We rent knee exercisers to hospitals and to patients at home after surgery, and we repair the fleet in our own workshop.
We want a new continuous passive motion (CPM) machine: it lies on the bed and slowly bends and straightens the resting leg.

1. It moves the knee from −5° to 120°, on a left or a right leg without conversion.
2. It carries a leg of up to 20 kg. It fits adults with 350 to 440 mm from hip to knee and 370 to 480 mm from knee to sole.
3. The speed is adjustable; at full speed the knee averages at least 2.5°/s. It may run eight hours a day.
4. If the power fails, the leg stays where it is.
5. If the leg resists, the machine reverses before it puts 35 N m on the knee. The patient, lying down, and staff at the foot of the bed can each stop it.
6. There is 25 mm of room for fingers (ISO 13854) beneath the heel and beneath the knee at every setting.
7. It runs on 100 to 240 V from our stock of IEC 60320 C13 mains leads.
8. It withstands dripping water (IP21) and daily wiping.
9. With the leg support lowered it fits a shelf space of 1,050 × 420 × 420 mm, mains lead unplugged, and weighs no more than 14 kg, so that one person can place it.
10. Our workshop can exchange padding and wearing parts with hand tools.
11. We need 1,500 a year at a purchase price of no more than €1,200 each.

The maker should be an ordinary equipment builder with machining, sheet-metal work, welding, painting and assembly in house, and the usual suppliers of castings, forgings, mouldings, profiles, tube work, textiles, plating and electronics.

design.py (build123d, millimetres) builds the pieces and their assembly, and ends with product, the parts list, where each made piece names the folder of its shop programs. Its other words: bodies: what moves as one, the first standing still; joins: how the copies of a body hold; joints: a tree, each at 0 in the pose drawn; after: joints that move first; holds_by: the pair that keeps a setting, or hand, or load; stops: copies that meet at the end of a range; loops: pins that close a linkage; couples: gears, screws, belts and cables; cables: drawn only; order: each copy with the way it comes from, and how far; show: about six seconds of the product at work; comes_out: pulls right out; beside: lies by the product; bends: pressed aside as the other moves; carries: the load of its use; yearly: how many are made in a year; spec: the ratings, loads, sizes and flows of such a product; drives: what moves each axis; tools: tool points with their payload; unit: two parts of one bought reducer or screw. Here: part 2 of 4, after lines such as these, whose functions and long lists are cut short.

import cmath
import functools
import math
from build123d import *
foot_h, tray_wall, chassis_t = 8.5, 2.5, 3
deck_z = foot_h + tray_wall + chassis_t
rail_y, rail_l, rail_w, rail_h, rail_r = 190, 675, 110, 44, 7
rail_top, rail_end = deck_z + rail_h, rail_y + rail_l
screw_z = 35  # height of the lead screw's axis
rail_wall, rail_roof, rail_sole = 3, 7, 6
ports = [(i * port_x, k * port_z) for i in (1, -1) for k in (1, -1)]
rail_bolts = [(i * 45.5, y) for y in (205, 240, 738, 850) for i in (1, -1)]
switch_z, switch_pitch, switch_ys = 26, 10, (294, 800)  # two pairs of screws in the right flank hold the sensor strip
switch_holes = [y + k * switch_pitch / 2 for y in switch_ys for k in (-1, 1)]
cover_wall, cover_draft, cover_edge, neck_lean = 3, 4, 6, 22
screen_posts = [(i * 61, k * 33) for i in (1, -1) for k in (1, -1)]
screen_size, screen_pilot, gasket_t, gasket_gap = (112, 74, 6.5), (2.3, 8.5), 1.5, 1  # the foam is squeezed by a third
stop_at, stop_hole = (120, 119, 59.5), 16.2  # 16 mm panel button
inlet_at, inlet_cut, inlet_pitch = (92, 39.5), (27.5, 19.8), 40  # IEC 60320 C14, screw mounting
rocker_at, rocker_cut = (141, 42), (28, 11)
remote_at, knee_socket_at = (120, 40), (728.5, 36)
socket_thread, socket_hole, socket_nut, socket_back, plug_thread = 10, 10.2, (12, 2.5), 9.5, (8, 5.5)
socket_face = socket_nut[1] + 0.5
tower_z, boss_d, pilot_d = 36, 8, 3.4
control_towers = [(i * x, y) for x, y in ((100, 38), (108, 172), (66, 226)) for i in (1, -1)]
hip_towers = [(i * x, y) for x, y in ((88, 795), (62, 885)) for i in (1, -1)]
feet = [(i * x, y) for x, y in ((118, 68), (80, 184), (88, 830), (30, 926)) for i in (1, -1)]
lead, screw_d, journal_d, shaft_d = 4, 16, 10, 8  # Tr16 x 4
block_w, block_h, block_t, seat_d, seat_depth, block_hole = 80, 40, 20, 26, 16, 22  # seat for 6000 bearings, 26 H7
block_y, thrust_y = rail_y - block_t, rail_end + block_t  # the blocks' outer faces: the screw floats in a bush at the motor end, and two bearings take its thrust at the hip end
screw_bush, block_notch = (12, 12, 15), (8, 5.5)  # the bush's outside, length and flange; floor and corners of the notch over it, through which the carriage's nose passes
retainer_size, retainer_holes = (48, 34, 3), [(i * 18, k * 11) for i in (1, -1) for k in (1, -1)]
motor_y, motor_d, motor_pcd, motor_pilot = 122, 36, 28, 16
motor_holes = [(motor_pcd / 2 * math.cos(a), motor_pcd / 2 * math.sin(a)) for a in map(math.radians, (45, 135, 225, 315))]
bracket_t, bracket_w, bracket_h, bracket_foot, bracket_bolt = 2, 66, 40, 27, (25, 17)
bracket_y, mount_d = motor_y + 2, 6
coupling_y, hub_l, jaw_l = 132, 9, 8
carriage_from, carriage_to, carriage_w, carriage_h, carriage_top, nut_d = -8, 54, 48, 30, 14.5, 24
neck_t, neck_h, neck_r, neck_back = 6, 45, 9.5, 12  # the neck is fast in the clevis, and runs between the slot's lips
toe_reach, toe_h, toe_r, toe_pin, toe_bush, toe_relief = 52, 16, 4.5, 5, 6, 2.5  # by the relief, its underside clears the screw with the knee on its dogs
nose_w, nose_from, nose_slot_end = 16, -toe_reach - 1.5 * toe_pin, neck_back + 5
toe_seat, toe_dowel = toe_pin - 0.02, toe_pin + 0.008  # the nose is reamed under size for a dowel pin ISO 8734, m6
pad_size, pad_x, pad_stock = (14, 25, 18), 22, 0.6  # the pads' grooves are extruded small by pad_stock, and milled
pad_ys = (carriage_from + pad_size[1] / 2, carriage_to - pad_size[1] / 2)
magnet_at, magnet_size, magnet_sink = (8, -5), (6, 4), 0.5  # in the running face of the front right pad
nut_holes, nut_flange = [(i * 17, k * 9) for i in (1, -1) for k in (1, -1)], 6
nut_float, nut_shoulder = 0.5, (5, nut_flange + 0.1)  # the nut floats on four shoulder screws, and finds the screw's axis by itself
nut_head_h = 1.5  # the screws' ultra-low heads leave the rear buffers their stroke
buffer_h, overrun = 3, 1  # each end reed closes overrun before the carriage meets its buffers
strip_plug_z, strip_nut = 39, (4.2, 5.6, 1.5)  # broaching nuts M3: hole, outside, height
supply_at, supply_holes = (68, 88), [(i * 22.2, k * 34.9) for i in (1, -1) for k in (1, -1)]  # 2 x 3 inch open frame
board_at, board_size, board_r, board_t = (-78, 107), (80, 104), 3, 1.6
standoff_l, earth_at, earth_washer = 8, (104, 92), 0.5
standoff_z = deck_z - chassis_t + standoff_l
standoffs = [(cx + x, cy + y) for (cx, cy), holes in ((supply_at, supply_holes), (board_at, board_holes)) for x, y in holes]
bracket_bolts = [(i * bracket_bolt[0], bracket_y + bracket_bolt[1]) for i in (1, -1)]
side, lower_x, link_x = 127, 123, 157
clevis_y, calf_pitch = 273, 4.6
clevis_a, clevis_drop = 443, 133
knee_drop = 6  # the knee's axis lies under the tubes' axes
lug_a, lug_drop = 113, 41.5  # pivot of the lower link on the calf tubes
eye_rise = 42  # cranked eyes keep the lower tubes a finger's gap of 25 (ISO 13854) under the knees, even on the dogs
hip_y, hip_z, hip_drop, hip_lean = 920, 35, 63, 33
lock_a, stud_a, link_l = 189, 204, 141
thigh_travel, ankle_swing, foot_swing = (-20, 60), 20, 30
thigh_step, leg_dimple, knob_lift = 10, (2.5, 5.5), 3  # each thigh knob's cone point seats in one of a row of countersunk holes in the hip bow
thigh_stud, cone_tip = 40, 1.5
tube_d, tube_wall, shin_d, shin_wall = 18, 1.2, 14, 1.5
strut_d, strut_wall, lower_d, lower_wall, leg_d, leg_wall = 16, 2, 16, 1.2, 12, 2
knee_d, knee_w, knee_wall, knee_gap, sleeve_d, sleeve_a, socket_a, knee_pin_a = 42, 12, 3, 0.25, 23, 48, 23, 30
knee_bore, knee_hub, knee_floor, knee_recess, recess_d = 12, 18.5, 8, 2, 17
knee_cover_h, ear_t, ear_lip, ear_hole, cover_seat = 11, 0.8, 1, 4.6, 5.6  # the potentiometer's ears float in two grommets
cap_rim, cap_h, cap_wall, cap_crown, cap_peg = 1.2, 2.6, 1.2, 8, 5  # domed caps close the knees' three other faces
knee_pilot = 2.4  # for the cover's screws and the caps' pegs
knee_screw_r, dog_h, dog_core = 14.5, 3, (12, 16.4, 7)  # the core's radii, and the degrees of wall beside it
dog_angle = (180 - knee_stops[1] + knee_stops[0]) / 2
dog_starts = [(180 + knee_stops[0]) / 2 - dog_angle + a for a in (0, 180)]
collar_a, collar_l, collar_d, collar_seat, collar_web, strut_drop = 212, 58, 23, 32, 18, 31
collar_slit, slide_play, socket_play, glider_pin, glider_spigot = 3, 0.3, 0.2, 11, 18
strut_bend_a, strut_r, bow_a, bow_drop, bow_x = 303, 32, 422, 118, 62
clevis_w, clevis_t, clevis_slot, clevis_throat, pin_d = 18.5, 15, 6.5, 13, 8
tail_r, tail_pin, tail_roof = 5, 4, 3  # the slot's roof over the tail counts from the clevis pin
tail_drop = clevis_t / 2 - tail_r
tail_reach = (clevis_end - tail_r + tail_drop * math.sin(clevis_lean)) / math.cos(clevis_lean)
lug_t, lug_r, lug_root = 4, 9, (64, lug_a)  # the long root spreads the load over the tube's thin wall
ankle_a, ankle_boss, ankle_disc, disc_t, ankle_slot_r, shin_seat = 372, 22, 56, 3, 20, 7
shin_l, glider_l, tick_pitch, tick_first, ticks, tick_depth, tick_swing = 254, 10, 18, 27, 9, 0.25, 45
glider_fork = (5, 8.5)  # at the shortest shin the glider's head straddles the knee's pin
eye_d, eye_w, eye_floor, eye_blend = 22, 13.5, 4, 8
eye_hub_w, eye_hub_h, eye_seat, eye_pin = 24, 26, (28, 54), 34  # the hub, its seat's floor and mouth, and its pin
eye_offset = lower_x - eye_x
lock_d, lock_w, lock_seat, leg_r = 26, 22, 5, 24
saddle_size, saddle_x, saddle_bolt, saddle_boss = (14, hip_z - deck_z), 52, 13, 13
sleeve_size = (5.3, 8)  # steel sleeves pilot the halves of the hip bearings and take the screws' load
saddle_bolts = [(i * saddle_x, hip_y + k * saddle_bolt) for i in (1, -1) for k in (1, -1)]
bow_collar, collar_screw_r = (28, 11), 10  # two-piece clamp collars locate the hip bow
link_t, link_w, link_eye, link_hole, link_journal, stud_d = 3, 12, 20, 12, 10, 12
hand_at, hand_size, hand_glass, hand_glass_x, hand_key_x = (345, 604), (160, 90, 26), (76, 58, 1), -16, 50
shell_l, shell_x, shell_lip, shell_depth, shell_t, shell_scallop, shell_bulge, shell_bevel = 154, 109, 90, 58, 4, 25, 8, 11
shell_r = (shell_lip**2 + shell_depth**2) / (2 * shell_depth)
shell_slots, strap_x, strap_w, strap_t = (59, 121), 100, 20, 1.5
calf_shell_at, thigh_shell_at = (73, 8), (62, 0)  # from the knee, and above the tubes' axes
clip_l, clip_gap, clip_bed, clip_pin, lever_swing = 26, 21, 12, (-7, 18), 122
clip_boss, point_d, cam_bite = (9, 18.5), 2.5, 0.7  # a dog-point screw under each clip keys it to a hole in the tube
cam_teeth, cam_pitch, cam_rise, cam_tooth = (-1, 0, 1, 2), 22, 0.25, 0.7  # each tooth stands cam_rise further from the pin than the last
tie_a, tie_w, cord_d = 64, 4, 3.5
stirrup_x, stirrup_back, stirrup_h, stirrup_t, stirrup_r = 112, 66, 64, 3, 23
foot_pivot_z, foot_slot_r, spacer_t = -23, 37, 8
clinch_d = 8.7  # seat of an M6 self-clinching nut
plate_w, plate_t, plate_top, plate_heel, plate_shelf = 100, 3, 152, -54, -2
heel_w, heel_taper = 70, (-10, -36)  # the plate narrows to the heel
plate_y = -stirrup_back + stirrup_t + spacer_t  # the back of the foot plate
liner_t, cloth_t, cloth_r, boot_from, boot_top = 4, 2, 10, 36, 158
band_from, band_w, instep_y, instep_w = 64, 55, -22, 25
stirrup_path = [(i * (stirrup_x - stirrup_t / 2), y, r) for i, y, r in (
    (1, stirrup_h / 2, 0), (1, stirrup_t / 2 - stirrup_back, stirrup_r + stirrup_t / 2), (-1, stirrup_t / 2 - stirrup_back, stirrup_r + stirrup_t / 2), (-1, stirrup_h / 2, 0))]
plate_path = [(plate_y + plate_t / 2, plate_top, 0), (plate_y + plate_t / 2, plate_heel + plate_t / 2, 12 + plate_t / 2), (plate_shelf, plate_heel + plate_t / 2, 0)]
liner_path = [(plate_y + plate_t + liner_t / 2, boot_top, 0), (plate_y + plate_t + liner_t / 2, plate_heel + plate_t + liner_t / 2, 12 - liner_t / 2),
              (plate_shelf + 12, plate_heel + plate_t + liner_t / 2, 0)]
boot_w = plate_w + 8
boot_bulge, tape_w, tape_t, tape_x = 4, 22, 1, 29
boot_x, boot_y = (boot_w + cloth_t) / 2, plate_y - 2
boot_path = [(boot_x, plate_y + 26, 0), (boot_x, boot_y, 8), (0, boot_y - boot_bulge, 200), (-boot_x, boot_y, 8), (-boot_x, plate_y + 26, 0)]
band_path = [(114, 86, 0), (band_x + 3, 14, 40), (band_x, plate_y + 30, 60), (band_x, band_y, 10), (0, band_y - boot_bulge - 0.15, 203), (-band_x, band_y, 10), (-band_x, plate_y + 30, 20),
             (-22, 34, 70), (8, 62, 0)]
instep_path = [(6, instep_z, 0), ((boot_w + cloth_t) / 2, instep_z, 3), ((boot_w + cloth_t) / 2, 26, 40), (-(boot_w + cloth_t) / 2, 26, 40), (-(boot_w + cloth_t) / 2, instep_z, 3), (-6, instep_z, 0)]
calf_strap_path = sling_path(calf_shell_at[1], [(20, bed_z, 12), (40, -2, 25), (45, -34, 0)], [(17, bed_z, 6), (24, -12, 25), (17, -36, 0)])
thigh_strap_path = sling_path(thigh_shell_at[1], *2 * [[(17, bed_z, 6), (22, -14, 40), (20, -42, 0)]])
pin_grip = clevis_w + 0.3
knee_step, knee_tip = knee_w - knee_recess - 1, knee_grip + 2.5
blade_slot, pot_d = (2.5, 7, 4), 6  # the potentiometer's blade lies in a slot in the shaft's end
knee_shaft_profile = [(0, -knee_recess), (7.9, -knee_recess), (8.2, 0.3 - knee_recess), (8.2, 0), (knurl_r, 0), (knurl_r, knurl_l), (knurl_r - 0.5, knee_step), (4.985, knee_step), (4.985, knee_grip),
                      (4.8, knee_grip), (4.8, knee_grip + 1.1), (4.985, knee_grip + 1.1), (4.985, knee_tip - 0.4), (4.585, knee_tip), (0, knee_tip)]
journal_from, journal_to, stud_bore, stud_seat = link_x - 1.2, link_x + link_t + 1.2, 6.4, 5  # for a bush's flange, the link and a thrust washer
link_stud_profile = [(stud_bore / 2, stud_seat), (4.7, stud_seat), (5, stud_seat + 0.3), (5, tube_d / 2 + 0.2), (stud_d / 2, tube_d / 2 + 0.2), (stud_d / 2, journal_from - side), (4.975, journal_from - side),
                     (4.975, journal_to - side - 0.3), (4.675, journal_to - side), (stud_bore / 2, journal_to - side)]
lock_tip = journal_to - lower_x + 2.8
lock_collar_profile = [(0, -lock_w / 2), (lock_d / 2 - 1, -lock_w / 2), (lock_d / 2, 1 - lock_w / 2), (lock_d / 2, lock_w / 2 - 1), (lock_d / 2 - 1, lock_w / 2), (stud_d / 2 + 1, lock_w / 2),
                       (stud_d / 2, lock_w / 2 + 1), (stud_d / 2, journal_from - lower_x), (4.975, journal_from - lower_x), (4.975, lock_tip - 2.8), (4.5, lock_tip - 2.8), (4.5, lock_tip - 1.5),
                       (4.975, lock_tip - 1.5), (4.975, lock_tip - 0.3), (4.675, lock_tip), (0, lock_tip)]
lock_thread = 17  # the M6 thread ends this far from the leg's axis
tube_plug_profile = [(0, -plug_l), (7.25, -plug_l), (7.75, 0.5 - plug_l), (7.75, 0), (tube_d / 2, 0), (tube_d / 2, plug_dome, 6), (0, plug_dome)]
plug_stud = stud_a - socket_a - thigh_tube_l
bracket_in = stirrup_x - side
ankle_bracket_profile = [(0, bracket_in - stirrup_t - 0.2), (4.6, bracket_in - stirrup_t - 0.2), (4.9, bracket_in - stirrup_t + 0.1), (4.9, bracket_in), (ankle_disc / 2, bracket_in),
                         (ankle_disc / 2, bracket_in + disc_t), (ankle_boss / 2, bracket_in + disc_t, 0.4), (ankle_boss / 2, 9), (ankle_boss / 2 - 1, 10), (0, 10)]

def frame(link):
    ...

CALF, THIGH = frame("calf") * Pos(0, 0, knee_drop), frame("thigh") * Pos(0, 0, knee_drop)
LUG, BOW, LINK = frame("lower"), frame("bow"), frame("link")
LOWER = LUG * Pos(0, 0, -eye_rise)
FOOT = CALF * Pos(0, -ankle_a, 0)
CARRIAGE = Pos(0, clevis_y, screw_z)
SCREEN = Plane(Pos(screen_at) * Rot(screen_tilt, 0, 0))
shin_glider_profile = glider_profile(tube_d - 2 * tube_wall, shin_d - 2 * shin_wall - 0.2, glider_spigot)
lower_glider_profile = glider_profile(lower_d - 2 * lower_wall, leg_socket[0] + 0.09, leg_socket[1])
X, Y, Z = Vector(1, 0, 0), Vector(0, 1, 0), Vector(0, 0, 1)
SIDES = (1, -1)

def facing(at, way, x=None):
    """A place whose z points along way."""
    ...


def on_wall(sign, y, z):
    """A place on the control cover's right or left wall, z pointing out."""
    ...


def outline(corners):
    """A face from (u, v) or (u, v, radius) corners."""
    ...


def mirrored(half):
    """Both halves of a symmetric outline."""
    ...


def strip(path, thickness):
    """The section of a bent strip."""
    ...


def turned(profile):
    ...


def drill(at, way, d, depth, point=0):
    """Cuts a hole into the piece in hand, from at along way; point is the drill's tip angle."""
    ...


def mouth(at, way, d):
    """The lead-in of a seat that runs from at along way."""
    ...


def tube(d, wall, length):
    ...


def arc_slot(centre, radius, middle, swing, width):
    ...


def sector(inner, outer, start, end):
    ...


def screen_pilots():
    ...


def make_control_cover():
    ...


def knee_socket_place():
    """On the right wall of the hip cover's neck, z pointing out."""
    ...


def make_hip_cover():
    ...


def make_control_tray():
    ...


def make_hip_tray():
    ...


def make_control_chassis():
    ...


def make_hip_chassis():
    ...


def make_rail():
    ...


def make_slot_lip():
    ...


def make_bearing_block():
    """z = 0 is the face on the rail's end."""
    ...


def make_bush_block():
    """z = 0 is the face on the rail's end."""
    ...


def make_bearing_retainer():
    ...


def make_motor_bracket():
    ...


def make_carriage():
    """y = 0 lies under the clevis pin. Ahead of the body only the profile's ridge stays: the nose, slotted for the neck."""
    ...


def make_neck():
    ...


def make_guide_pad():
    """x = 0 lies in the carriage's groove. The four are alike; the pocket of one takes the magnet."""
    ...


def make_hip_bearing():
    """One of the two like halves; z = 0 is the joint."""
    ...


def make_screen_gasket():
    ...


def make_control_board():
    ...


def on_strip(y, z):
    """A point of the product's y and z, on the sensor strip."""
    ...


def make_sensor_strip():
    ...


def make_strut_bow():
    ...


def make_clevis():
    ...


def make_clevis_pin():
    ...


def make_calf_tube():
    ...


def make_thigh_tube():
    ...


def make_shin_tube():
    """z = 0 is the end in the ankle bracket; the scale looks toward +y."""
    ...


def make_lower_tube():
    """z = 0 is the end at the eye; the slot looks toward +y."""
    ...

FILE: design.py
def lug_blank():
    """In the calf frame's y and z."""
    top = -tube_d / 2
    with BuildSketch() as blank:
        with BuildLine():
            Polyline((-lug_root[0], top - 3), (-lug_root[0], top), (-lug_root[1], top), (-lug_root[1], top - 8))
            on = lambda a: (-lug_a + lug_r * math.cos(math.radians(a)), -lug_drop + lug_r * math.sin(math.radians(a)))
            Line((-lug_root[1], top - 8), on(158))
            ThreePointArc(on(158), on(250), on(335))
            FilletPolyline(on(335), (-lug_a + 18, top - 12), (-lug_root[0], top - 3), radius=20)
        make_face()
        with Locations((-lug_a, -lug_drop)):
            Circle(3.1, mode=Mode.SUBTRACT)
    return blank.sketch


def make_calf_lug():
    with BuildPart() as lug:
        extrude(lug_blank(), lug_t, dir=Z)
    return lug.part


def link_blank():
    with BuildSketch() as blank:
        with Locations((link_l / 2, 0)):
            Rectangle(link_l, link_w)
        with Locations((0, 0), (link_l, 0)):
            Circle(link_eye / 2)
        fillet([v for v in blank.vertices() if abs(abs(v.Y) - link_w / 2) < 1e-6], 12)
    return blank.sketch


def make_flat_link():
    with BuildPart() as link:
        extrude(link_blank(), link_t)
        with Locations((0, 0), (link_l, 0)):
            Hole(link_hole / 2)
        for x in (0, link_l):
            mouth((x, 0, 0), Z, link_hole)
    return link.part


def make_link_stud():
    return turned(link_stud_profile)


def make_tube_plug():
    with BuildPart() as plug:
        add(turned(tube_plug_profile))
        drill((tube_d / 2, 0, plug_stud), -X, 10.1, tube_d / 2 - stud_seat)
        drill((tube_d / 2, 0, plug_stud), -X, 6, tube_d)
    return plug.part


def eye_blank():
    """In the lower link's y and z, about the pivot; the arm falls at 45 degrees to the hub."""
    r, edge, back, front = eye_d / 2, eye_d / math.sqrt(2), eye_seat[0] - eye_floor, eye_seat[1]
    low, high = -eye_rise - r, -eye_rise + r
    with BuildSketch() as blank:
        add(outline([(0, edge, r), (-edge, 0, r), (back, -back - edge, eye_blend), (back, low, 2), (front, low, 2), (front, high, 2), (edge - high, high, eye_blend)]))
    return blank.sketch


def make_tube_eye(hand):
    """x = 0 is the middle of the arm; the hub stands out beyond it. hand is 1 on the right and -1 on the left."""
    out, seat = X * hand, Vector(hand * eye_offset, eye_seat[1], -eye_rise)
    with BuildPart() as eye:
        extrude(Plane.YZ.offset(-hand * eye_w / 2) * eye_blank(), eye_hub_w, dir=out)
        with BuildSketch(Plane.YZ.offset(hand * eye_w / 2)), Locations((0, eye_hub_h - eye_d / 2 - eye_rise)):
            Rectangle(3 * eye_seat[1], 2 * eye_rise, align=(Align.CENTER, Align.MIN))
        extrude(amount=hand * eye_hub_w, mode=Mode.SUBTRACT)
        drill((-eye_w, 0, 0), X, 10, 2 * eye_w)
        for i in SIDES:
            mouth((i * eye_w / 2, 0, 0), X * -i, 10)
        drill(seat, -Y, lower_d, eye_seat[1] - eye_seat[0])
        mouth(seat, -Y, lower_d)
        drill((-eye_hub_w, eye_pin, -eye_rise), X, 4, 2 * eye_hub_w)
    return eye.part


def make_lock_collar():
    """z runs out along the knob's stud; the lower tube comes from -x."""
    with BuildPart() as collar:
        add(turned(lock_collar_profile))
        drill((-lock_d, 0, 0), X, leg_d + slide_play, 2 * lock_d)
        drill((-lock_seat, 0, 0), -X, lower_d, lock_d)
        mouth((-lock_d / 2, 0, 0), X, lower_d)
        mouth((lock_d / 2, 0, 0), -X, leg_d + slide_play)
        drill((0, 0, 0), Z, 6, lock_thread)
        drill((0, 0, lock_tip), -Z, 6.5, lock_tip - lock_thread, 140)
    return collar.part


def make_shin_glider():
    with BuildPart() as glider:
        add(turned(shin_glider_profile))
        drill((0, -shin_d, glider_pin), Y, 3, 2 * shin_d)
        with Locations((0, 0, -glider_l)):
            Box(tube_d, glider_fork[0], 2 * glider_fork[1], mode=Mode.SUBTRACT)
    return glider.part


def make_lower_glider():
    return turned(lower_glider_profile)


def knee_room():
    """The hollow of a knee half. Two cored ribs cross it; the dogs on them meet those of the other half."""
    inner, outer, floor = knee_hub / 2, knee_d / 2 - knee_wall, knee_floor
    with BuildPart() as room:
        for a in dog_starts:
            extrude(Plane.XY.offset(knee_gap) * sector(inner, outer, a + dog_angle, a + 180), floor - knee_gap, dir=Z, taper=1)
            extrude(Plane.XY.offset(knee_gap - dog_h) * sector(*dog_core[:2], a + dog_core[2], a + dog_angle - dog_core[2]), floor - knee_gap + dog_h, dir=Z, taper=0.6)
        with Locations((knee_screw_r, 0, floor), (-knee_screw_r, 0, floor)):
            Cone(3.8, 3.9, floor - dog_h - 1, align=(Align.CENTER, Align.CENTER, Align.MAX), mode=Mode.SUBTRACT)
    return room.part


def knee_socket():
    """The tube's socket, and beyond its floor a pocket that keeps the walls even."""
    with BuildPart() as room:
        with Locations(facing((socket_a, knee_drop, 0), -X)):
            Cone(tube_d / 2 - 0.3, tube_d / 2 - 0.5, 14, align=(Align.CENTER, Align.CENTER, Align.MIN))
        add(turned([(0, -knee_d), (knee_d / 2 + 2.6, -knee_d), (knee_d / 2 + 2.6, 2), (knee_d / 2 - 0.5, 2), (knee_d / 2 - 0.5, knee_d), (0, knee_d)]), mode=Mode.SUBTRACT)
        with Locations(facing((socket_a, knee_drop, 0), X)):
            Cylinder((tube_d + socket_play) / 2, 2 * sleeve_a, align=(Align.CENTER, Align.CENTER, Align.MIN))
    return room.part


def make_moulded_knee_half():
    """z is the knee's axis and z = 0 the plane of the tubes; the tube leaves along +x."""
    r = knee_d / 2
    with BuildPart() as sleeve:
        with Locations(facing((8, knee_drop, 0), X)):
            add(turned([(0, 0), (sleeve_d / 2, 0), (sleeve_d / 2, sleeve_a - 8, 1), (0, sleeve_a - 8)]))
        add(turned([(0, -r), (r + 0.8, -r), (r + 0.4, knee_gap), (r - 1, knee_gap), (r - 1, r), (0, r)]), mode=Mode.SUBTRACT)
    with BuildPart() as half:
        add(turned([(0, knee_gap), (r, knee_gap), (r - 0.2, knee_w, 1.2), (0, knee_w)]))
        add(sleeve.part)
        for a in dog_starts:
            extrude(Plane.XY.offset(knee_gap) * sector(knee_hub / 2 + 1.5, r - knee_wall - 0.6, a, a + dog_angle), dog_h, dir=-Z)
        add(knee_room(), mode=Mode.SUBTRACT)
        drill((0, 0, knee_w - knee_recess), Z, recess_d, knee_recess)
        add([turned([(0, 0), (knee_bore / 2 - 0.2, 0), (knee_bore / 2 - 0.4, knee_w), (0, knee_w)]), knee_socket()], mode=Mode.SUBTRACT)
        drill((knee_pin_a, knee_drop, -r), Z, 4, knee_d)
        for i in SIDES:
            drill((i * knee_screw_r, 0, 4), Z, knee_pilot, knee_w)
    return half.part


def make_knee_half():
    with BuildPart() as half:
        add(make_moulded_knee_half())
        Hole(knee_bore / 2)
        mouth((0, 0, knee_w - knee_recess), -Z, knee_bore)
    return half.part


def make_knee_shaft():
    width, length, depth = blade_slot
    with BuildPart() as shaft:
        add(turned(knee_shaft_profile))
        with BuildSketch(Plane.XY.offset(knee_tip)):
            SlotOverall(length, width)
        extrude(amount=-depth, mode=Mode.SUBTRACT)
    return shaft.part


def cord_notch():
    with BuildPart() as tool:
        extrude(Plane(origin=(0, 0, 0), x_dir=Vector(1, 1).normalized(), z_dir=Vector(1, -1).normalized()).offset(knee_d / 2 - 5) * outline(mirrored([(2.4, -1, 0), (2, 4.5, 1.8)])), 8)
    return tool.part


def make_knee_cover():
    """Its posts squeeze the grommets in the potentiometer's ears; the cable leaves by the notch."""
    r, wall, post = knee_d / 2 - 0.2, 2, ear_t + 2 * ear_lip - 0.25
    with BuildPart() as cover:
        add(turned([(r - wall, 0), (r, 0), (r - 0.2, knee_cover_h, 2.5), (0, knee_cover_h), (0, knee_cover_h - wall), (r - wall - 0.2, knee_cover_h - wall, 0.5)]))
        for i in SIDES:
            with Locations((i * knee_screw_r, 0, 0)):
                add(turned([(0, post), (4.6, post), (4.8, knee_cover_h - 1), (0, knee_cover_h - 1)]))
                add(turned([(0, 0), (1.6, 0), (1.6, cover_seat), (2.95, cover_seat), (3.1, knee_cover_h), (0, knee_cover_h)]), mode=Mode.SUBTRACT)
        add(cord_notch(), mode=Mode.SUBTRACT)
    return cover.part


def make_knee_cap():
    """It hides the shaft's end and the circlip; two pegs are pressed into the knee half."""
    r, under, peg = knee_d / 2 - 1.2, cap_h - cap_wall, knee_pilot / 2
    with BuildPart() as cap:
        add(turned([(0, under), (cap_crown, under), (r - 2, 0), (r, 0), (r - 0.05, cap_rim, 0.6), (cap_crown, cap_h, 40), (0, cap_h)]))
        with Locations(*[(i * knee_screw_r, 0, 0) for i in SIDES]):
            add(turned([(0, -cap_peg), (peg - 0.3, -cap_peg), (peg, 0.6 - cap_peg), (peg + 0.05, 1), (0, 1)]))
    return cap.part


# ---------------------------------------------------------------- shells, straps and foot
def shell_section(top):
    """The trough with its flanges, as a face that reaches far down; top is 0 for its upper side and shell_t for its underside."""
    r, centre = shell_r + top, shell_r - shell_depth
    with BuildSketch() as section:
        with Locations((0, -top - 50)):
            Rectangle(2 * shell_x + 80, 100)
        with Locations((0, centre)):
            Circle(r, mode=Mode.SUBTRACT)
        fillet([v for v in section.vertices() if abs(v.Y + top) < 1e-6 and abs(v.X) < shell_x], 5.5 - top)
    return section.sketch


def under_shell(top):
    with BuildPart() as room:
        extrude(Plane.XZ.offset(30) * shell_section(top), shell_l + 70, dir=Y)
    return room.part


def shell_edge(x, end):
    """y of the shell's knee end (0) or far end (1) at x."""
    rise = (shell_scallop, shell_bulge)[end]
    r = (shell_lip**2 + rise**2) / (2 * rise)
    return end * shell_l + math.sqrt(r * r - x * x) - (r - rise)


def shell_chamfer(end):
    """The soft bevel along a curved edge."""
    xs, inward = [(shell_lip - 3) * math.sin(k * math.pi / 16) for k in range(-8, 9)], 1 - 2 * end
    line = lambda dy, deep: Edge.make_spline([(x * (1 + deep(x) / shell_r), shell_edge(x, end) + dy, shell_r - shell_depth - math.sqrt(shell_r**2 - x * x) * (1 + deep(x) / shell_r)) for x in xs])
    ramp = Face.make_surface_from_curves(line(inward * (shell_bevel + 2), lambda x: -0.4), line(-inward * 3, lambda x: 2.6 * (1 - (x / xs[-1]) ** 4) - 0.4))
    return Solid.extrude(ramp, Z * 20)


def make_shell():
    """y = 0 is the knee end of the flanges, z = 0 their upper side."""
    with BuildPart() as shell:
        with BuildSketch():
            with BuildLine():
                for end in (0, 1):
                    ThreePointArc((-shell_lip, end * shell_l), (0, shell_edge(0, end)), (shell_lip, end * shell_l))
                for i in SIDES:
                    Polyline((i * shell_lip, 0), (i * shell_x, 0), (i * shell_x, shell_l), (i * shell_lip, shell_l))
            make_face()
            fillet([v for v in vertices() if abs(v.X) > shell_x - 1 and v.Y < 1], 7)
            fillet([v for v in vertices() if abs(v.X) > shell_x - 1 and v.Y > shell_l - 1], 2)
        extrude(amount=-shell_depth - shell_t - 1, taper=-1)
        add(under_shell(0), mode=Mode.INTERSECT)
        add([under_shell(shell_t), shell_chamfer(0), shell_chamfer(1)], mode=Mode.SUBTRACT)
        with BuildSketch(Plane.XY.offset(-shell_t - 1)):
            with Locations(*[(i * strap_x, y) for i in SIDES for y in shell_slots]):
                SlotOverall(strap_w + 5, 3.2, rotation=90)
        extrude(amount=shell_t + 2, taper=-2, mode=Mode.SUBTRACT)
    return shell.part


def clip_channel(reach=0.0):
    """The room between a clip's cheeks, for the strap and the lever."""
    with BuildPart() as tool:
        extrude(Plane.YZ * outline(mirrored([(clip_gap / 2, clip_bed, 0.3), (clip_gap / 2 + 0.01 * (14 + reach), clip_bed + 14 + reach, 0)])), 30, both=True)
    return tool.part


def clip_core(reach=0.0):
    """The cored pilot for the screw's thread."""
    return turned([(0, -clip_boss[1] - reach), (1.5, -clip_boss[1] - reach), (1.5, -tube_d / 2 - 1), (0, -tube_d / 2 - 1)])


def make_moulded_strap_clip():
    """About the tube's axis, +x outboard: a ring, a bed for the strap and two cheeks."""
    ring = tube_d / 2 + 3
    with BuildSketch(Plane.XZ) as section:
        Circle(ring)
        add(outline([(-23.5, 9.2, 1), (-8.5, 9.2), (-8.5, 0), (8.5, 0), (8.5, 9.2), (ring - 0.2, 9.2, 1), (ring - 0.2, 16, 4), (6, 23, 4), (-12, 23, 3), (-23.5, 17, 2)]))
        Circle((tube_d + socket_play) / 2, mode=Mode.SUBTRACT)
    with BuildPart() as clip:
        extrude(section.sketch, clip_l / 2, both=True, taper=0.9)
        add(turned([(0, -clip_boss[1]), (clip_boss[0] / 2, -clip_boss[1]), (clip_boss[0] / 2, 2 - ring), (0, 2 - ring)]))
        add([clip_channel(), clip_core()], mode=Mode.SUBTRACT)
        drill((clip_pin[0], -clip_l, clip_pin[1]), Y, 2.95, 2 * clip_l)
    return clip.part


def make_strap_clip():
    with BuildPart() as clip:
        add(make_moulded_strap_clip())
        drill((0, 0, 0), -Z, 4, clip_boss[1])
    return clip.part


def make_cam_lever():
    """About its pin. Its teeth stand on a spiral that rises by 7 degrees: the strap's pull rolls it on, and drives them deeper."""
    nose = clip_pin[1] - clip_bed - strap_t + cam_bite
    on_cam = lambda k, sunk: cmath.rect(nose + k * cam_rise - sunk, math.radians(k * cam_pitch - 90))
    teeth = [p for k in cam_teeth for p in (on_cam(k - 0.5, cam_tooth), on_cam(k - 0.1, 0), on_cam(k + 0.1, 0))]
    section = outline([(-3.4, -2.4, 1), *((p.real, p.imag) for p in teeth), (3.8, -2.2), (3.8, 2.4, 1.5), (15.5, 2.4, 2), (18.8, -1, 0.8), (21.2, 1.2, 0.8), (17, 5.6, 4), (-3.4, 5.6, 1.2)])
    with BuildPart() as lever:
        with BuildSketch(Plane.XZ):
            add(section)
            Circle(1.55, mode=Mode.SUBTRACT)
        extrude(amount=clip_gap / 2 - 0.3, both=True, taper=0.8)
    return lever.part


def bent_strip(plane, path, thickness, width, corner=0):
    with BuildPart() as piece:
        extrude(plane * strip(path, thickness), width / 2, both=True)
        if corner:
            fillet([e for e in piece.edges() if abs(e.length - thickness) < 1e-6], corner)
    return piece.part


def make_calf_strap():
    return bent_strip(Plane.XZ, calf_strap_path, strap_t, strap_w)


def make_thigh_strap():
    return bent_strip(Plane.XZ, thigh_strap_path, strap_t, strap_w)


def make_ankle_bracket():
    """z runs outward along the ankle's axis; the shin tube comes from +x."""
    with BuildPart() as bracket:
        add(turned(ankle_bracket_profile))
        drill((-shin_seat, 0, 0), X, shin_d + 0.1, ankle_boss)
        mouth((ankle_boss / 2, 0, 0), -X, shin_d + 0.1)
        drill((0, 0, 0), -Z, 6, 20)
        extrude(Plane.XY.offset(bracket_in) * arc_slot((0, 0), ankle_slot_r, 180, ankle_swing, 6.4), disc_t, dir=Z, mode=Mode.SUBTRACT)
    return bracket.part


def make_stirrup():
    """About the ankle's axis, y toward the knee."""
    with BuildPart() as stirrup:
        add(bent_strip(Plane.XY, stirrup_path, stirrup_t, stirrup_h))
        fillet(stirrup.edges().filter_by(Axis.X).group_by(Axis.Y)[-1], stirrup_h / 2 - 1)
        drill((-side, 0, 0), X, 10, 2 * side)
        drill((-side, -ankle_slot_r, 0), X, clinch_d, 2 * side)
        drill((0, -stirrup_back, foot_pivot_z), Y, 6.2, stirrup_t)
        extrude(Plane.XZ.offset(stirrup_back) * arc_slot((0, foot_pivot_z), foot_slot_r, 90, foot_swing, 6.4), stirrup_t, dir=Y, mode=Mode.SUBTRACT)
    return stirrup.part


foot_studs = (foot_pivot_z, foot_pivot_z + foot_slot_r)


def make_foot_plate():
    plan = outline(mirrored([(heel_w / 2, plate_heel - 1), (heel_w / 2, heel_taper[1]), (plate_w / 2, heel_taper[0], 10), (plate_w / 2, plate_top, 10)]))
    with BuildPart() as plate:
        add(bent_strip(Plane.YZ, plate_path, plate_t, plate_w + 2))
        extrude(Plane.XZ * plan, stirrup_back, both=True, mode=Mode.INTERSECT)
        fillet(plate.edges().filter_by(Axis.Z).group_by(Axis.Y)[-1], 10)
        for z in foot_studs:
            drill((0, plate_y, z), Y, 6, plate_t)
    return plate.part


def spacer_blank():
    with BuildSketch() as blank:
        RectangleRounded(50, foot_slot_r + 22, 11)
    return blank.sketch


def make_foot_spacer():
    with BuildPart() as spacer:
        extrude(spacer_blank(), spacer_t)
        with GridLocations(0, foot_slot_r, 1, 2):
            Hole(3.15)
    return spacer.part


def make_boot_liner():
    return bent_strip(Plane.YZ, liner_path, liner_t, boot_w)


def make_boot_back():
    return bent_strip(Plane.XY, boot_path, cloth_t, boot_top - boot_from, cloth_r)


def make_hook_tape(length, width):
    with BuildPart() as tape:
        with BuildSketch():
            Rectangle(length, width)
        extrude(amount=tape_t)
    return tape.part


def make_forefoot_strap():
    return bent_strip(Plane.XY, band_path, cloth_t, band_w, cloth_r)


def make_instep_strap():
    return bent_strip(Plane.XZ, instep_path, cloth_t, instep_w)


# ---------------------------------------------------------------- bought parts
def hexagon(across, z, height, mode=Mode.ADD):
    with BuildSketch(Plane.XY.offset(z)) as shape:
        RegularPolygon(across / 2, 6, major_radius=False)
    extrude(shape.sketch, height, mode=mode)


def shank(d, length):
    return [(0, -length), (0.38 * d, -length), (d / 2, 0.12 * d - length), (d / 2, 0)]


def make_cap_screw(d, length):
    r, key = {3: (2.75, 2.5), 4: (3.5, 3), 5: (4.25, 4)}[d]
    with BuildPart() as screw:
        add(turned([*shank(d, length), (r, 0), (r, 0.9 * d), (r - 0.1 * d, d), (0, d)]))
        hexagon(key, 0.45 * d, d, Mode.SUBTRACT)
    return screw.part


def make_button_screw(d, length):
    r, h, key = {3: (2.85, 1.65, 2), 4: (3.8, 2.2, 2.5), 5: (4.75, 2.75, 3), 6: (5.25, 3.3, 4)}[d]
    with BuildPart() as screw:
        add(turned([*shank(d, length), (r, 0), (r, 0.15 * h), (0.9 * r, 0.4 * h), (0.42 * r + 0.3, h), (0, h)]))
        hexagon(key, 0.4 * h, d, Mode.SUBTRACT)
    return screw.part


def make_tapping_screw(d, length):
    r, h = 0.95 * d, 0.83 * d
    with BuildPart() as screw:
        add(turned([(0, -length), (0.1 * d, -length), (d / 2, 0.8 * d - length), (d / 2, 0), (r, 0), (r, 0.57 * h), (0.65 * r, h), (0, h)]))
        with BuildSketch(Plane.XY.offset(h)), PolarLocations(0, 2, angular_range=180):
            Rectangle(r, 0.2 * d)
        extrude(amount=-0.5 * h, mode=Mode.SUBTRACT)
    return screw.part


def make_set_screw():
    with BuildPart() as screw:
        add(turned([*shank(4, 5), (0, 0)]))
        hexagon(2, -2, 2, Mode.SUBTRACT)
    return screw.part

def make_dog_screw():
    with BuildPart() as screw:
        add(turned([(0, -10), (point_d / 2, -10), (point_d / 2, -9), (1.7, -9), (2, -8.7), (2, 0), (0, 0)]))
        hexagon(2, -2.5, 2.5, Mode.SUBTRACT)
    return screw.part


def make_shoulder_screw():
    with BuildPart() as screw:
        add(turned([*shank(6, 27)[:-1], (3, -16), (3.98, -16), (3.98, 0), (6.5, 0), (6.5, 5), (6, 5.5), (0, 5.5)]))
        hexagon(4, 2.5, 3, Mode.SUBTRACT)
    return screw.part


def make_nut_screw():
    d, length = nut_shoulder
    with BuildPart() as screw:
        add(turned([*shank(4, length + 8)[:-1], (2, -length), (d / 2, -length), (d / 2, 0), (4.25, 0), (4.25, nut_head_h - 0.3), (4, nut_head_h), (0, nut_head_h)]))
        hexagon(2.5, nut_head_h - 2, 2, Mode.SUBTRACT)
    return screw.part


def make_flange_screw():
    with BuildPart() as screw:
        add(make_button_screw(5, 45))
        Cylinder(5.9, 0.9, align=(Align.CENTER, Align.CENTER, Align.MIN))
    return screw.part


def make_strip_nut():
    hole, outside, height = strip_nut
    return turned([(1.5, 0.1 - board_t), (hole / 2 + 0.02, 0.1 - board_t), (hole / 2 + 0.02, 0), (outside / 2, 0), (outside / 2, height), (1.5, height)])


def make_nut(d, across, height, collar=0.0):
    with BuildPart() as nut:
        hexagon(across, 0, height)
        if collar:
            add(turned([(0, height), (0.47 * across, height), (0.4 * across, height + collar), (0, height + collar)]))
        Hole(d / 2)
    return nut.part


def make_ring(bore, outside, thickness):
    return tube(outside, (outside - bore) / 2, thickness)


def make_clip_ring(groove, outside, thickness):
    with BuildPart() as ring:
        with BuildSketch():
            Circle(outside / 2)
            Circle(groove / 2, mode=Mode.SUBTRACT)
            Rectangle(outside, 0.62 * groove, align=(Align.MIN, Align.CENTER), mode=Mode.SUBTRACT)
        extrude(amount=thickness)
    return ring.part


def make_pin(d, length):
    return turned([(0, 0), (d / 2 - 0.3, 0), (d / 2, 0.3), (d / 2, length - 0.3), (d / 2 - 0.3, length), (0, length)])


def make_flanged_bush(bore, outside, length, flange):
    """The flange stands on z = 0."""
    return turned([(bore / 2 + 0.03, 1 - length), (outside / 2, 1 - length), (outside / 2, 0), (flange / 2, 0), (flange / 2, 1), (bore / 2 + 0.03, 1)])


def make_clinch_nut():
    return turned([(3, -0.9), (4.35, -0.9), (4.35, 0), (5.5, 0), (5.5, 4), (3, 4)])


def make_grommet(bore, hole, flange, grip, lip):
    """It grips a wall from z = -grip to 0."""
    return turned([(bore / 2, -grip - lip), (flange / 2, -grip - lip, lip / 3), (flange / 2, -grip), (hole / 2, -grip), (hole / 2, 0), (flange / 2, 0), (flange / 2, lip, lip / 3), (bore / 2, lip)])


def make_foot():
    return turned([(1.7, 0), (1.7, -3), (4.5, -3), (4.5, -foot_h), (9.5, -foot_h, 1.5), (11, 0)])


def make_end_cap():
    r = strut_d / 2 - strut_wall + 0.03
    return turned([(r - 1.5, 0), (r - 1.5, -9), (r - 0.5, -9), (r, -8), (r, 0), (strut_d / 2, 0), (strut_d / 2, 2, 1.5), (0, 2), (0, 0)])


def make_buffer():
    return turned([(0, 0), (0, -buffer_h), (4.2, -buffer_h), (5, 0)])


def make_star_knob(stud):
    """z = 0 is the end of the hub; without a stud it has an M6 insert."""
    with BuildPart() as knob:
        with BuildSketch(Plane.XY.offset(5)) as star:
            Circle(16.5)
            with PolarLocations(19, 5, start_angle=54):
                Circle(7, mode=Mode.SUBTRACT)
            fillet(star.vertices(), 2)
        extrude(amount=11)
        fillet(knob.edges().group_by(Axis.Z)[-1] + knob.edges().group_by(Axis.Z)[0], 1.5)
        add(turned([*(shank(6, stud) if stud else [(0, 0)]), (6.5, 0), (7.5, 5.5), (0, 5.5)]))
        if not stud:
            drill((0, 0, 0), Z, 6, 13)
    return knob.part


def make_thigh_knob():
    with BuildPart() as knob:
        add(make_star_knob(thigh_stud - 3))
        add(turned([(0, -thigh_stud), (cone_tip / 2, -thigh_stud), (3, 3 - cone_tip / 2 - thigh_stud), (3, 0), (0, 0)]))
    return knob.part


def make_ankle_knob():
    with BuildPart() as knob:
        add(turned([*shank(6, 10), (5, 0), (5, 25), (12, 26), (12, 35, 2), (0, 35)]))
        with BuildSketch(Plane.XY.offset(25)), PolarLocations(13.2, 10):
            Circle(2)
        extrude(amount=10, mode=Mode.SUBTRACT)
    return knob.part


def make_collar_half(tapped):
    """The upper or the tapped lower half of a two-piece clamp collar."""
    outside, width = bow_collar
    with BuildPart() as half:
        add(make_ring(leg_d, outside, width))
        split(bisect_by=Plane.XZ.offset(0.5 if tapped else -0.5), keep=Keep.TOP if tapped else Keep.BOTTOM)
        for i in SIDES:
            drill((i * collar_screw_r, -outside, width / 2), Y, 4 if tapped else 4.3, 2 * outside)
            drill((i * collar_screw_r, 4, width / 2), Y, 7.3, outside)
    return half.part


shaft_flat = 3.5
screw_from, screw_to = coupling_y + hub_l + jaw_l - 3, thrust_y + 11


def make_lead_screw():
    """Along z, which is the product's y; its Tr16 x 4 thread is drawn plain."""
    shoulder = thrust_y - seat_depth
    with BuildPart() as screw:
        add(turned([(0, screw_from), (shaft_d / 2, screw_from), (shaft_d / 2, block_y - 10), (journal_d / 2, block_y - 9), (journal_d / 2, rail_y + 2), (7, rail_y + 2),
                    (screw_d / 2, rail_y + 3), (screw_d / 2, rail_end - 3), (7, rail_end - 2), (7, shoulder), (journal_d / 2, shoulder), (journal_d / 2, screw_to - 0.5),
                    (journal_d / 2 - 0.5, screw_to), (0, screw_to)]))
        with Locations((0, -shaft_flat - 1, screw_from)):
            Box(8, 2, 24, mode=Mode.SUBTRACT)
    return screw.part


def make_lead_nut():
    """z = 0 is the face of its flange on the carriage."""
    with BuildPart() as nut:
        with BuildSketch():
            RectangleRounded(44, 28, 4)
            with Locations(*nut_holes):
                Circle(nut_shoulder[0] / 2 + nut_float, mode=Mode.SUBTRACT)
        extrude(amount=nut_flange)
        Cylinder(nut_d / 2, 30, align=(Align.CENTER, Align.CENTER, Align.MAX))
        Hole(screw_d / 2 + 0.1)
    return nut.part


def make_gearmotor():
    """z = 0 is its mounting face; the encoder's cap sits on its far end."""
    r = motor_d / 2
    with BuildPart() as motor:
        add(turned([(0, -100), (10, -100, 1), (10, -92), (r - 0.2, -92, 2), (r - 0.2, -38), (r, -38), (r, 0), (motor_pilot / 2, 0), (motor_pilot / 2, 1.5), (shaft_d / 2 + 0.05, 1.5), (shaft_d / 2 + 0.05, -10), (0, -10)]))
        with Locations(*motor_holes):
            Hole(1.5, 7)
        with GridLocations(26, 0, 2, 1), Locations((0, 0, -94)):
            Box(0.6, 3, 4)
    return motor.part


def make_motor_shaft():
    with BuildPart() as shaft:
        add(turned([(0, -9.9), (shaft_d / 2, -9.9), (shaft_d / 2, 20), (0, 20)]))
        with Locations((0, -shaft_flat - 1, 20)):
            Box(8, 2, 28, mode=Mode.SUBTRACT)
    return shaft.part


def make_coupling_hub():
    with BuildPart() as hub:
        add(make_ring(shaft_d, 20, hub_l))
        for a in (0, 180):
            extrude(Plane.XY.offset(hub_l) * sector(5.5, 10, a + 15, a + 75), jaw_l - 0.5, dir=Z)
        drill((0, 0, hub_l / 2), -Y, 4, 11)
    return hub.part


def make_coupling_spider():
    with BuildPart() as spider:
        with BuildSketch():
            Circle(5.5)
            for a in range(0, 360, 90):
                add(sector(5, 9.8, a - 15, a + 15))
            Circle(shaft_d / 2 + 0.3, mode=Mode.SUBTRACT)
        extrude(amount=jaw_l)
    return spider.part


def make_power_supply():
    with BuildPart() as supply:
        with BuildSketch():
            Rectangle(50.8, 76.2)
            with Locations(*supply_holes):
                Circle(1.65, mode=Mode.SUBTRACT)
        extrude(amount=board_t)
        for x, y, size in ((0, 0, (26, 24, 22)), (-21, 2, (3, 44, 20)), (21, -4, (3, 36, 20)), (0, 34, (12, 7, 10)), (0, -34, (16, 7, 10))):
            with Locations((x, y, board_t)):
                Box(*size, align=(Align.CENTER, Align.CENTER, Align.MIN))
        with Locations((-8, 21, board_t), (9, -21, board_t), (-7, -21, board_t)):
            Cylinder(6, 19, align=(Align.CENTER, Align.CENTER, Align.MIN))
    return supply.part


def make_touch_screen():
    """z = 0 is its glass."""
    with BuildPart() as screen:
        Box(*screen_size, align=(Align.CENTER, Align.CENTER, Align.MAX))
        with BuildSketch(Plane.XY.offset(-screen_size[2])):
            RectangleRounded(129, screen_size[1], 3)
            with Locations(*screen_posts):
                Circle(1.6, mode=Mode.SUBTRACT)
        extrude(amount=-board_t)
        with Locations((-42, 28, -screen_size[2] - board_t)):
            Box(14, 8, 5, align=(Align.CENTER, Align.CENTER, Align.MAX))
    return screen.part


def make_stop_body():
    """z = 0 is the panel's face."""
    with BuildPart() as switch:
        add(turned([(0, -25), (7, -25), (7, -12), (8, -12), (8, 0), (9.5, 0), (9.5, 5), (7, 7), (0, 7)]))
        with Locations((0, 0, -27)), GridLocations(0, 7, 1, 2):
            Box(2.8, 0.5, 4)
    return switch.part


def make_stop_button():
    return turned([(0, 7), (7, 7), (11.5, 9), (11.5, 17, 1.8), (8.2, 17), (7.5, 16), (0, 16.3)])


def make_mains_inlet():
    with BuildPart() as inlet:
        with BuildSketch():
            add(outline(mirrored([(15, -11, 3), (27, 0, 5), (15, 11, 3)])))
            with GridLocations(inlet_pitch, 0, 2, 1):
                Circle(1.7, mode=Mode.SUBTRACT)
        extrude(amount=3)
        with BuildSketch():
            RectangleRounded(26.8, 18.8, 2)
        extrude(amount=-22)
        with BuildSketch(Plane.XY.offset(3)):
            add(plug_face())
        extrude(amount=-17, mode=Mode.SUBTRACT)
        with Locations((-7, -2, -25), (7, -2, -25), (0, 3, -25)):
            Box(0.8, 4.8, 6)
    return inlet.part


def plug_face(grip=0.0):
    """IEC 60320 C13."""
    x, y = 11.5 + grip, 7.5 + grip
    return outline(mirrored([(x, -y, 2), (x, y - 5, 1), (x - 5, y, 1)]))


def make_cord_socket():
    """z = 0 is the inlet's face."""
    with BuildPart() as plug:
        extrude(plug_face(0.02), -17)
        for z, size in ((0.2, (29, 19, 4)), (12, (27, 18, 4)), (22, (15, 13, 5))):
            with BuildSketch(Plane.XY.offset(z)):
                RectangleRounded(*size)
        loft()
        extrude(plug_face(), 1)
        ribs = [p for k in range(4) for p in ((6.4 - 0.4 * k, 22 + 5 * k), (6.2 - 0.4 * k, 25.5 + 5 * k), (4.2, 25.5 + 5 * k), (4.2, 27 + 5 * k))]
        add(turned([(0, 22), *ribs, (0, ribs[-1][1])]))
    return plug.part


def make_wall_plug():
    """CEE 7/7, angled: the pins point along +z, the cord leaves along -y."""
    with BuildPart() as plug:
        add(turned([(0, -20), (17, -20, 5), (18.3, 0), (18.3, 16, 1), (0, 16)]))
        for y, size in ((-10, (26, 17, 5)), (-26, (15, 14, 5)), (-42, (9.5, 9.5, 4))):
            with BuildSketch(Plane.XZ.offset(-y)), Locations((0, -10)):
                RectangleRounded(*size)
        loft()
        with GridLocations(19, 0, 2, 1):
            add(turned([(0, 16), (2.4, 16), (2.4, 35, 2), (0, 35)]))
    return plug.part


def make_rocker_frame():
    with BuildPart() as switch:
        with BuildSketch():
            RectangleRounded(rocker_cut[0] + 3.5, rocker_cut[1] + 3.5, 1.5)
        extrude(amount=2)
        with BuildSketch():
            RectangleRounded(rocker_cut[0] - 0.2, rocker_cut[1] - 0.9, 0.6)
        extrude(amount=-18)
        extrude(Plane.XZ * outline(mirrored([(rocker_cut[0] / 2 - 1, -9), (rocker_cut[0] / 2 + 0.6, -cover_wall - 0.1), (rocker_cut[0] / 2 - 1, -cover_wall - 0.1)])), 3, both=True)
        with Locations((0, 0, -21)), GridLocations(16, 5, 2, 2):
            Box(0.8, 3.5, 6)
    return switch.part


def make_rocker():
    with BuildPart() as rocker:
        extrude(Plane.XZ * outline([(-11, 2), (11, 2), (11, 4), (0, 4.2, 12), (-10, 7.5, 0.8)]), 4.3, both=True)
    return rocker.part


def make_panel_socket():
    """z = 0 is the wall's outer face; the flange lies behind the wall, and the leads leave behind it, to the side."""
    r, (bore, depth) = socket_thread / 2, plug_thread
    return turned([(0, -socket_back), (r - 0.5, -socket_back), (r - 0.5, -cover_wall - 2), (r + 1, -cover_wall - 2), (r + 1, -cover_wall), (r, -cover_wall), (r, socket_face),
                   (bore / 2, socket_face), (bore / 2, socket_face - depth - 0.5), (0, socket_face - depth - 0.5)])


def make_round_plug(d, length, cord):
    """z = 0 is the socket's face. The coupling screw and the grip are drawn as one."""
    spigot, depth = plug_thread
    return turned([(0, -depth), (spigot / 2, -depth), (spigot / 2, 0), (d / 2, 0), (d / 2, 0.6 * length, 2), (cord / 2 + 1, length), (0, length)])


def make_hand_control():
    """It lies on its back, z = 0 on the floor; the cord leaves toward -x."""
    with BuildPart() as case:
        with BuildSketch():
            RectangleRounded(*hand_size[:2], 12)
        extrude(amount=hand_size[2])
        fillet(case.edges().group_by(Axis.Z)[0] + case.edges().group_by(Axis.Z)[-1], 5)
        with Locations((hand_glass_x, 0, hand_size[2])):
            Box(*hand_glass[:2], 2 * hand_glass[2], mode=Mode.SUBTRACT)
        add(facing((-hand_size[0] / 2, 0, hand_size[2] / 2), -X) * turned([(0, 0), (5, 0), (3.2, 14), (0, 14)]))
    return case.part


def make_hand_screen():
    with BuildPart() as glass:
        Box(*hand_glass, align=(Align.CENTER, Align.CENTER, Align.MAX))
    return glass.part


def make_hand_key():
    return turned([(0, 0), (10, 0), (10, 4, 2), (0, 4)])


def make_pot_case():
    """z = 0 is the underside of its ears."""
    with BuildPart() as case:
        with BuildSketch():
            SlotOverall(36.6, 8)
            with GridLocations(2 * knee_screw_r, 0, 2, 1):
                Circle(ear_hole / 2, mode=Mode.SUBTRACT)
        extrude(amount=ear_t)
        Cylinder(8.5, 7.2, align=(Align.CENTER, Align.CENTER, Align.MIN))
        drill((0, 0, 0), Z, pot_d + 0.1, 6)
        drill((0, 0, 0), Z, 11, 0.6)
    return case.part


def make_pot_shaft():
    """z = 0 is the root of its blade."""
    with BuildPart() as shaft:
        Cylinder(pot_d / 2 + 0.03, 5.6, align=(Align.CENTER, Align.CENTER, Align.MIN))
        Box(pot_d - 1.6, blade_slot[0] + 0.04, blade_slot[2] - 0.5, align=(Align.CENTER, Align.CENTER, Align.MAX))
    return shaft.part


def make_cable_tie():
    """It binds the cord, which lies toward +x, to the tube."""
    with BuildPart() as tie:
        with BuildSketch():
            for wall, mode in ((1.2, Mode.ADD), (0, Mode.SUBTRACT)):
                Circle(tube_d / 2 + wall, mode=mode)
                with Locations((tube_d / 2 + cord_d / 2, 0)):
                    Circle(cord_d / 2 + 0.2 + wall, mode=mode)
            with Locations((0, -tube_d / 2 - 2.5)):
                Rectangle(5, 4)
        extrude(amount=tie_w)
    return tie.part


# ---------------------------------------------------------------- places that several copies share
def outward(link, x, y, z=0.0, way=1):
    """A place on the right and one on the left of a link, z pointing outboard (or inboard, with way -1)."""
    return [link * facing((s * x, y, z), X * (s * way)) for s in SIDES]


def lengthwise(link, x, y, way):
    """A place on the right and one on the left of a link, z along it and x outboard."""
    return [link * facing((s * x, y, 0), Y * way, X * s) for s in SIDES]


def on_axis(y, way=1, x=0.0, z=0.0):
    """A place on or beside the lead screw's axis."""
    return facing((x, y, screw_z + z), Y * way)


CALF_KNEE, THIGH_KNEE = frame("calf"), frame("thigh")
INLET, ROCKER = on_wall(1, *inlet_at), on_wall(1, *rocker_at)
POT = THIGH_KNEE * facing((side + knee_w, 0, 0), X)
WALL_PLUG = facing((312, 436, 18.3), (1, -0.25, 0), Z * -1)
clip_places = [link * Pos(s * side, way * (start + y), 0) * Rot(0, 0, 90 - 90 * s)
               for link, way, start in ((CALF, -1, calf_shell_at[0]), (THIGH, 1, thigh_shell_at[0])) for y in shell_slots for s in SIDES]
shaft_places = [CALF_KNEE * facing((side - knee_w + knee_recess, 0, 0), X), THIGH_KNEE * facing((knee_w - knee_recess - side, 0, 0), -X)]
bearing_ys = (thrust_y - 8, thrust_y - 16)
pad_places = [CARRIAGE * Pos(s * pad_x, y, 0) * Rot(0, 0, 90 - 90 * s) for y in pad_ys for s in SIDES]
TIE = THIGH * facing((side, tie_a, 0), Y, Vector(1, 0, -2))
tape_places = [FOOT * facing((s * tape_x, boot_y - boot_bulge * (1 - tape_x / boot_x), (boot_from + boot_top) / 2), (s * boot_bulge, -boot_x, 0), (boot_x, s * boot_bulge, 0)) for s in SIDES]
band_way = (Vector(band_path[0][:2]) - Vector(band_path[1][:2])).normalized()
BAND_END = FOOT * facing((*band_path[0][:2], band_from + band_w / 2), band_way.cross(Z), band_way)
REMOTE = on_wall(-1, *remote_at)
HAND = Pos(*hand_at, 0) * Rot(0, 0, -5)
HAND_PLUG = HAND * facing((-104, 80, 5.5), X)
STRIP = facing((rail_w / 2 - rail_wall, rail_y, screw_z), -X, -Y)
pot_places = [POT * Pos(s * knee_screw_r, 0, 0) for s in SIDES]
knob_places = outward(LOWER, lower_x + (leg_d - leg_dimple[1] + cone_tip) / 2 + thigh_stud, lock_a)
collar_places = [BOW * facing((s * (saddle_x - saddle_size[0] / 2 - 0.2) - bow_collar[1] * (s > 0), 0, 0), X) for s in SIDES]

if __name__ == "__main__":
    lip, saddle, pad = make_slot_lip(), make_hip_bearing(), make_guide_pad()
    knee_half, knee_shaft, calf_tube, thigh_tube, shin_tube = make_knee_half(), make_knee_shaft(), make_calf_tube(), make_thigh_tube(), make_shin_tube()
    lower_tube, lock_collar, lug, link, stud, plug = make_lower_tube(), make_lock_collar(), make_calf_lug(), make_flat_link(), make_link_stud(), make_tube_plug()
    shin_glider, lower_glider, ankle_bracket = make_shin_glider(), make_lower_glider(), make_ankle_bracket()
    shell, clip, lever, calf_strap, thigh_strap = make_shell(), make_strap_clip(), make_cam_lever(), make_calf_strap(), make_thigh_strap()
    m3_washer, m6_washer, m6_nylon, m6_locknut = make_ring(3.2, 7, 0.5), make_ring(6.4, 12, 1.6), make_ring(6.4, 12, 1.6), make_nut(6, 10, 5.2, 1.8)
    hub, knee_cap = make_coupling_hub(), make_knee_cap()
    assembly = Compound(children=[
        Location() * make_rail(),  # Rail-1
        *[Pos(0, rail_y + rail_l / 2, 0) * Rot(0, 0, a) * lip for a in (0, 180)],  # Slot lip
        STRIP * make_sensor_strip(),  # Sensor strip-1
        *[STRIP * Pos(*on_strip(y, switch_z), board_t) * make_strip_nut() for y in switch_holes],  # Strip nut
        *[facing((rail_w / 2, y, switch_z), X) * make_button_screw(3, 8) for y in switch_holes],  # Switch screw
        on_axis(rail_y, -1) * make_bush_block(),  # Bush block-1
        on_axis(block_y, -1) * make_flanged_bush(journal_d, *screw_bush),  # Journal bush-1
        on_axis(rail_end) * make_bearing_block(),  # Bearing block-1
        *[on_axis(y, way, x, z) * make_cap_screw(5, 35) for y, way in ((block_y, -1), (rail_end + block_t, 1)) for x, z in ports],  # Block screw
        *[on_axis(y, way, s * 19) * make_buffer() for y, way in ((rail_y, -1), (rail_end, 1)) for s in SIDES],  # Buffer
        *[on_axis(y) * make_ring(15.3, seat_d, 8) for y in bearing_ys],  # Bearing outer ring
        *[on_axis(y) * make_ring(journal_d, 15.1, 8) for y in bearing_ys],  # Bearing inner ring
        on_axis(thrust_y) * make_bearing_retainer(),  # Bearing retainer-1
        *[on_axis(thrust_y + retainer_size[2], 1, x, z) * make_button_screw(4, 10) for x, z in retainer_holes],  # Retainer screw
        on_axis(thrust_y) * make_ring(journal_d, 14, 3),  # Support ring-1
        on_axis(thrust_y + 3) * make_nut(10, 16, 5, 2),  # Lock nut-1
        on_axis(0) * make_lead_screw(),  # Lead screw-1
        *[place * hub for place in (on_axis(coupling_y), on_axis(coupling_y + 2 * hub_l + jaw_l, -1) * Rot(0, 0, 180))],  # Coupling hub
        on_axis(coupling_y + hub_l) * make_coupling_spider(),  # Coupling spider-1
        *[Pos(0, coupling_y + y, screw_z + shaft_flat + 5) * make_set_screw() for y in (hub_l / 2, 1.5 * hub_l + jaw_l)],  # Set screw
        on_axis(motor_y) * make_gearmotor(),  # Gearmotor-1
        on_axis(motor_y) * make_motor_shaft(),  # Motor shaft-1
        Pos(0, bracket_y, deck_z) * make_motor_bracket(),  # Motor bracket-1
        *[on_axis(bracket_y + bracket_t, 1, x, z) * make_grommet(3.1, mount_d, 9, bracket_t, 2) for x, z in motor_holes],  # Rubber mount
        *[on_axis(bracket_y + bracket_t + 2, 1, x, z) * m3_washer for x, z in motor_holes],  # Motor washer
        *[on_axis(bracket_y + bracket_t + 2.5, 1, x, z) * make_button_screw(3, 12) for x, z in motor_holes],  # Motor screw
        *[Pos(x, y, deck_z + bracket_t) * make_cap_screw(3, 6) for x, y in bracket_bolts],  # Bracket screw
        Pos(0, 0, deck_z - chassis_t) * make_control_chassis(),  # Control chassis-1
        Pos(0, 0, deck_z - chassis_t) * make_hip_chassis(),  # Hip chassis-1
        *[facing((x, y, deck_z - chassis_t), -Z) * make_button_screw(5, 8) for x, y in rail_bolts],  # Rail screw
        *[Pos(x, y, deck_z - chassis_t) * make_ring(3, 4.2, standoff_l) for x, y in standoffs],  # Standoff
        Pos(*supply_at, standoff_z) * make_power_supply(),  # Power supply-1
        Pos(*board_at, standoff_z) * make_control_board(),  # Control board-1
        *[Pos(x, y, standoff_z + board_t) * make_button_screw(3, 6) for x, y in standoffs],  # Board screw
        Pos(*earth_at, deck_z - chassis_t) * make_pin(4, 10),  # Earth stud-1
        Pos(*earth_at, deck_z) * make_ring(4.3, 8, earth_washer),  # Earth washer-1
        Pos(*earth_at, deck_z + earth_washer) * make_ring(4.3, 9, 0.8),  # Earth lug-1
        Pos(*earth_at, deck_z + earth_washer + 0.8) * make_nut(4, 7, 3.2),  # Earth nut-1
        Location() * make_control_tray(),  # Control tray-1
        Location() * make_hip_tray(),  # Hip tray-1
        *[Pos(x, y, foot_h) * make_foot() for x, y in feet],  # Rubber foot
        *[facing((x, y, foot_h - 3), -Z) * make_button_screw(3, 10) for x, y in feet],  # Foot screw
        Location() * make_control_cover(),  # Control cover-1
        Location() * make_hip_cover(),  # Hip cover-1
        *[facing((x, y, tower_z - tray_wall), -Z) * make_tapping_screw(4.2, 16) for x, y in control_towers + hip_towers],  # Cover screw
        Location(SCREEN.offset(-cover_wall - gasket_t)) * make_screen_gasket(),  # Screen gasket-1
        Location(SCREEN.offset(-cover_wall - gasket_gap)) * make_touch_screen(),  # Touch screen-1
        *[facing(at - SCREEN.z_dir * board_t, -SCREEN.z_dir) * make_tapping_screw(2.9, 9.5) for at in screen_pilots()],  # Screen screw
        Pos(stop_at) * make_stop_body(),  # Stop switch-1
        Pos(stop_at) * make_stop_button(),  # Stop button-1
        Pos(stop_at) * Pos(0, 0, -cover_wall - 3) * make_nut(16, 19, 3),  # Stop nut-1
        ROCKER * make_rocker_frame(),  # Mains switch-1
        ROCKER * make_rocker(),  # Mains rocker-1
        INLET * make_mains_inlet(),  # Mains inlet-1
        *[INLET * Pos(s * inlet_pitch / 2, 0, 3) * make_button_screw(3, 10) for s in SIDES],  # Inlet screw
        *[INLET * Pos(s * inlet_pitch / 2, 0, -cover_wall - 2.4) * make_nut(3, 5.5, 2.4) for s in SIDES],  # Inlet nut
        INLET * Pos(0, 0, 3) * make_cord_socket(),  # Cord socket-1
        WALL_PLUG * make_wall_plug(),  # Wall plug-1
        REMOTE * make_panel_socket(),  # Remote socket-1
        knee_socket_place() * make_panel_socket(),  # Knee socket-1
        *[place * make_nut(socket_thread, *socket_nut) for place in (REMOTE, knee_socket_place() * Rot(0, 0, 30))],  # Socket nut
        knee_socket_place() * Pos(0, 0, socket_face) * make_round_plug(10, 20, cord_d),  # Knee plug-1
        HAND * make_hand_control(),  # Hand control-1
        HAND * Pos(hand_glass_x, 0, hand_size[2]) * make_hand_screen(),  # Hand screen-1
        HAND * Pos(hand_key_x, 0, hand_size[2]) * make_hand_key(),  # Hand stop key-1
        HAND_PLUG * make_round_plug(11, 36, 4.5),  # Hand plug-1
        *[facing((s * saddle_x, hip_y, hip_z), Z * way) * saddle for way in (-1, 1) for s in SIDES],  # Hip bearing
        *[Pos(x, y, deck_z) * make_ring(*sleeve_size, 2 * saddle_size[1]) for x, y in saddle_bolts],  # Hip bearing sleeve
        *[Pos(x, y, hip_z + saddle_size[1]) * make_flange_screw() for x, y in saddle_bolts],  # Hip bearing screw
        CARRIAGE * make_carriage(),  # Carriage-1
        CARRIAGE * facing((-neck_t / 2, 0, 0), X) * make_neck(),  # Neck-1
        CARRIAGE * facing((-neck_t / 2, -toe_reach, toe_h), X) * make_ring(toe_pin + 0.06, toe_bush, neck_t),  # Neck bush-1
        CARRIAGE * facing((-nose_w / 2, -toe_reach, toe_h), X) * make_pin(toe_dowel, nose_w),  # Toe pin-1
        CARRIAGE * facing((-9, tail_reach, neck_h - tail_drop), X) * make_pin(tail_pin, 18),  # Tail pin-1
        *[place * pad for place in pad_places],  # Guide pad
        *[place * facing((pad_size[0] - 5, 0, 0), X) * make_cap_screw(4, 16) for place in pad_places],  # Pad screw
        pad_places[0] * facing((pad_size[0] - magnet_sink, *magnet_at), -X) * make_pin(*magnet_size),  # Magnet-1
        on_axis(clevis_y + carriage_to) * make_lead_nut(),  # Lead nut-1
        *[on_axis(clevis_y + carriage_to + nut_shoulder[1], 1, x, z) * make_nut_screw() for x, z in nut_holes],  # Nut screw
        CALF * make_strut_bow(),  # Strut bow-1
        *[place * make_end_cap() for place in lengthwise(CALF * Pos(0, 0, -strut_drop), side, -collar_a, 1)],  # End cap
        CALF * facing((0, -clevis_a, -clevis_drop), X, Vector(0, clevis_a - bow_a, clevis_drop - bow_drop)) * make_clevis(),  # Clevis-1
        CALF * facing((-clevis_w / 2, -clevis_a, -clevis_drop), X) * make_clevis_pin(),  # Clevis pin-1
        CALF * facing((pin_grip + 0.1 - clevis_w / 2, -clevis_a, -clevis_drop), X) * make_clip_ring(6, 12, 0.7),  # Clevis clip-1
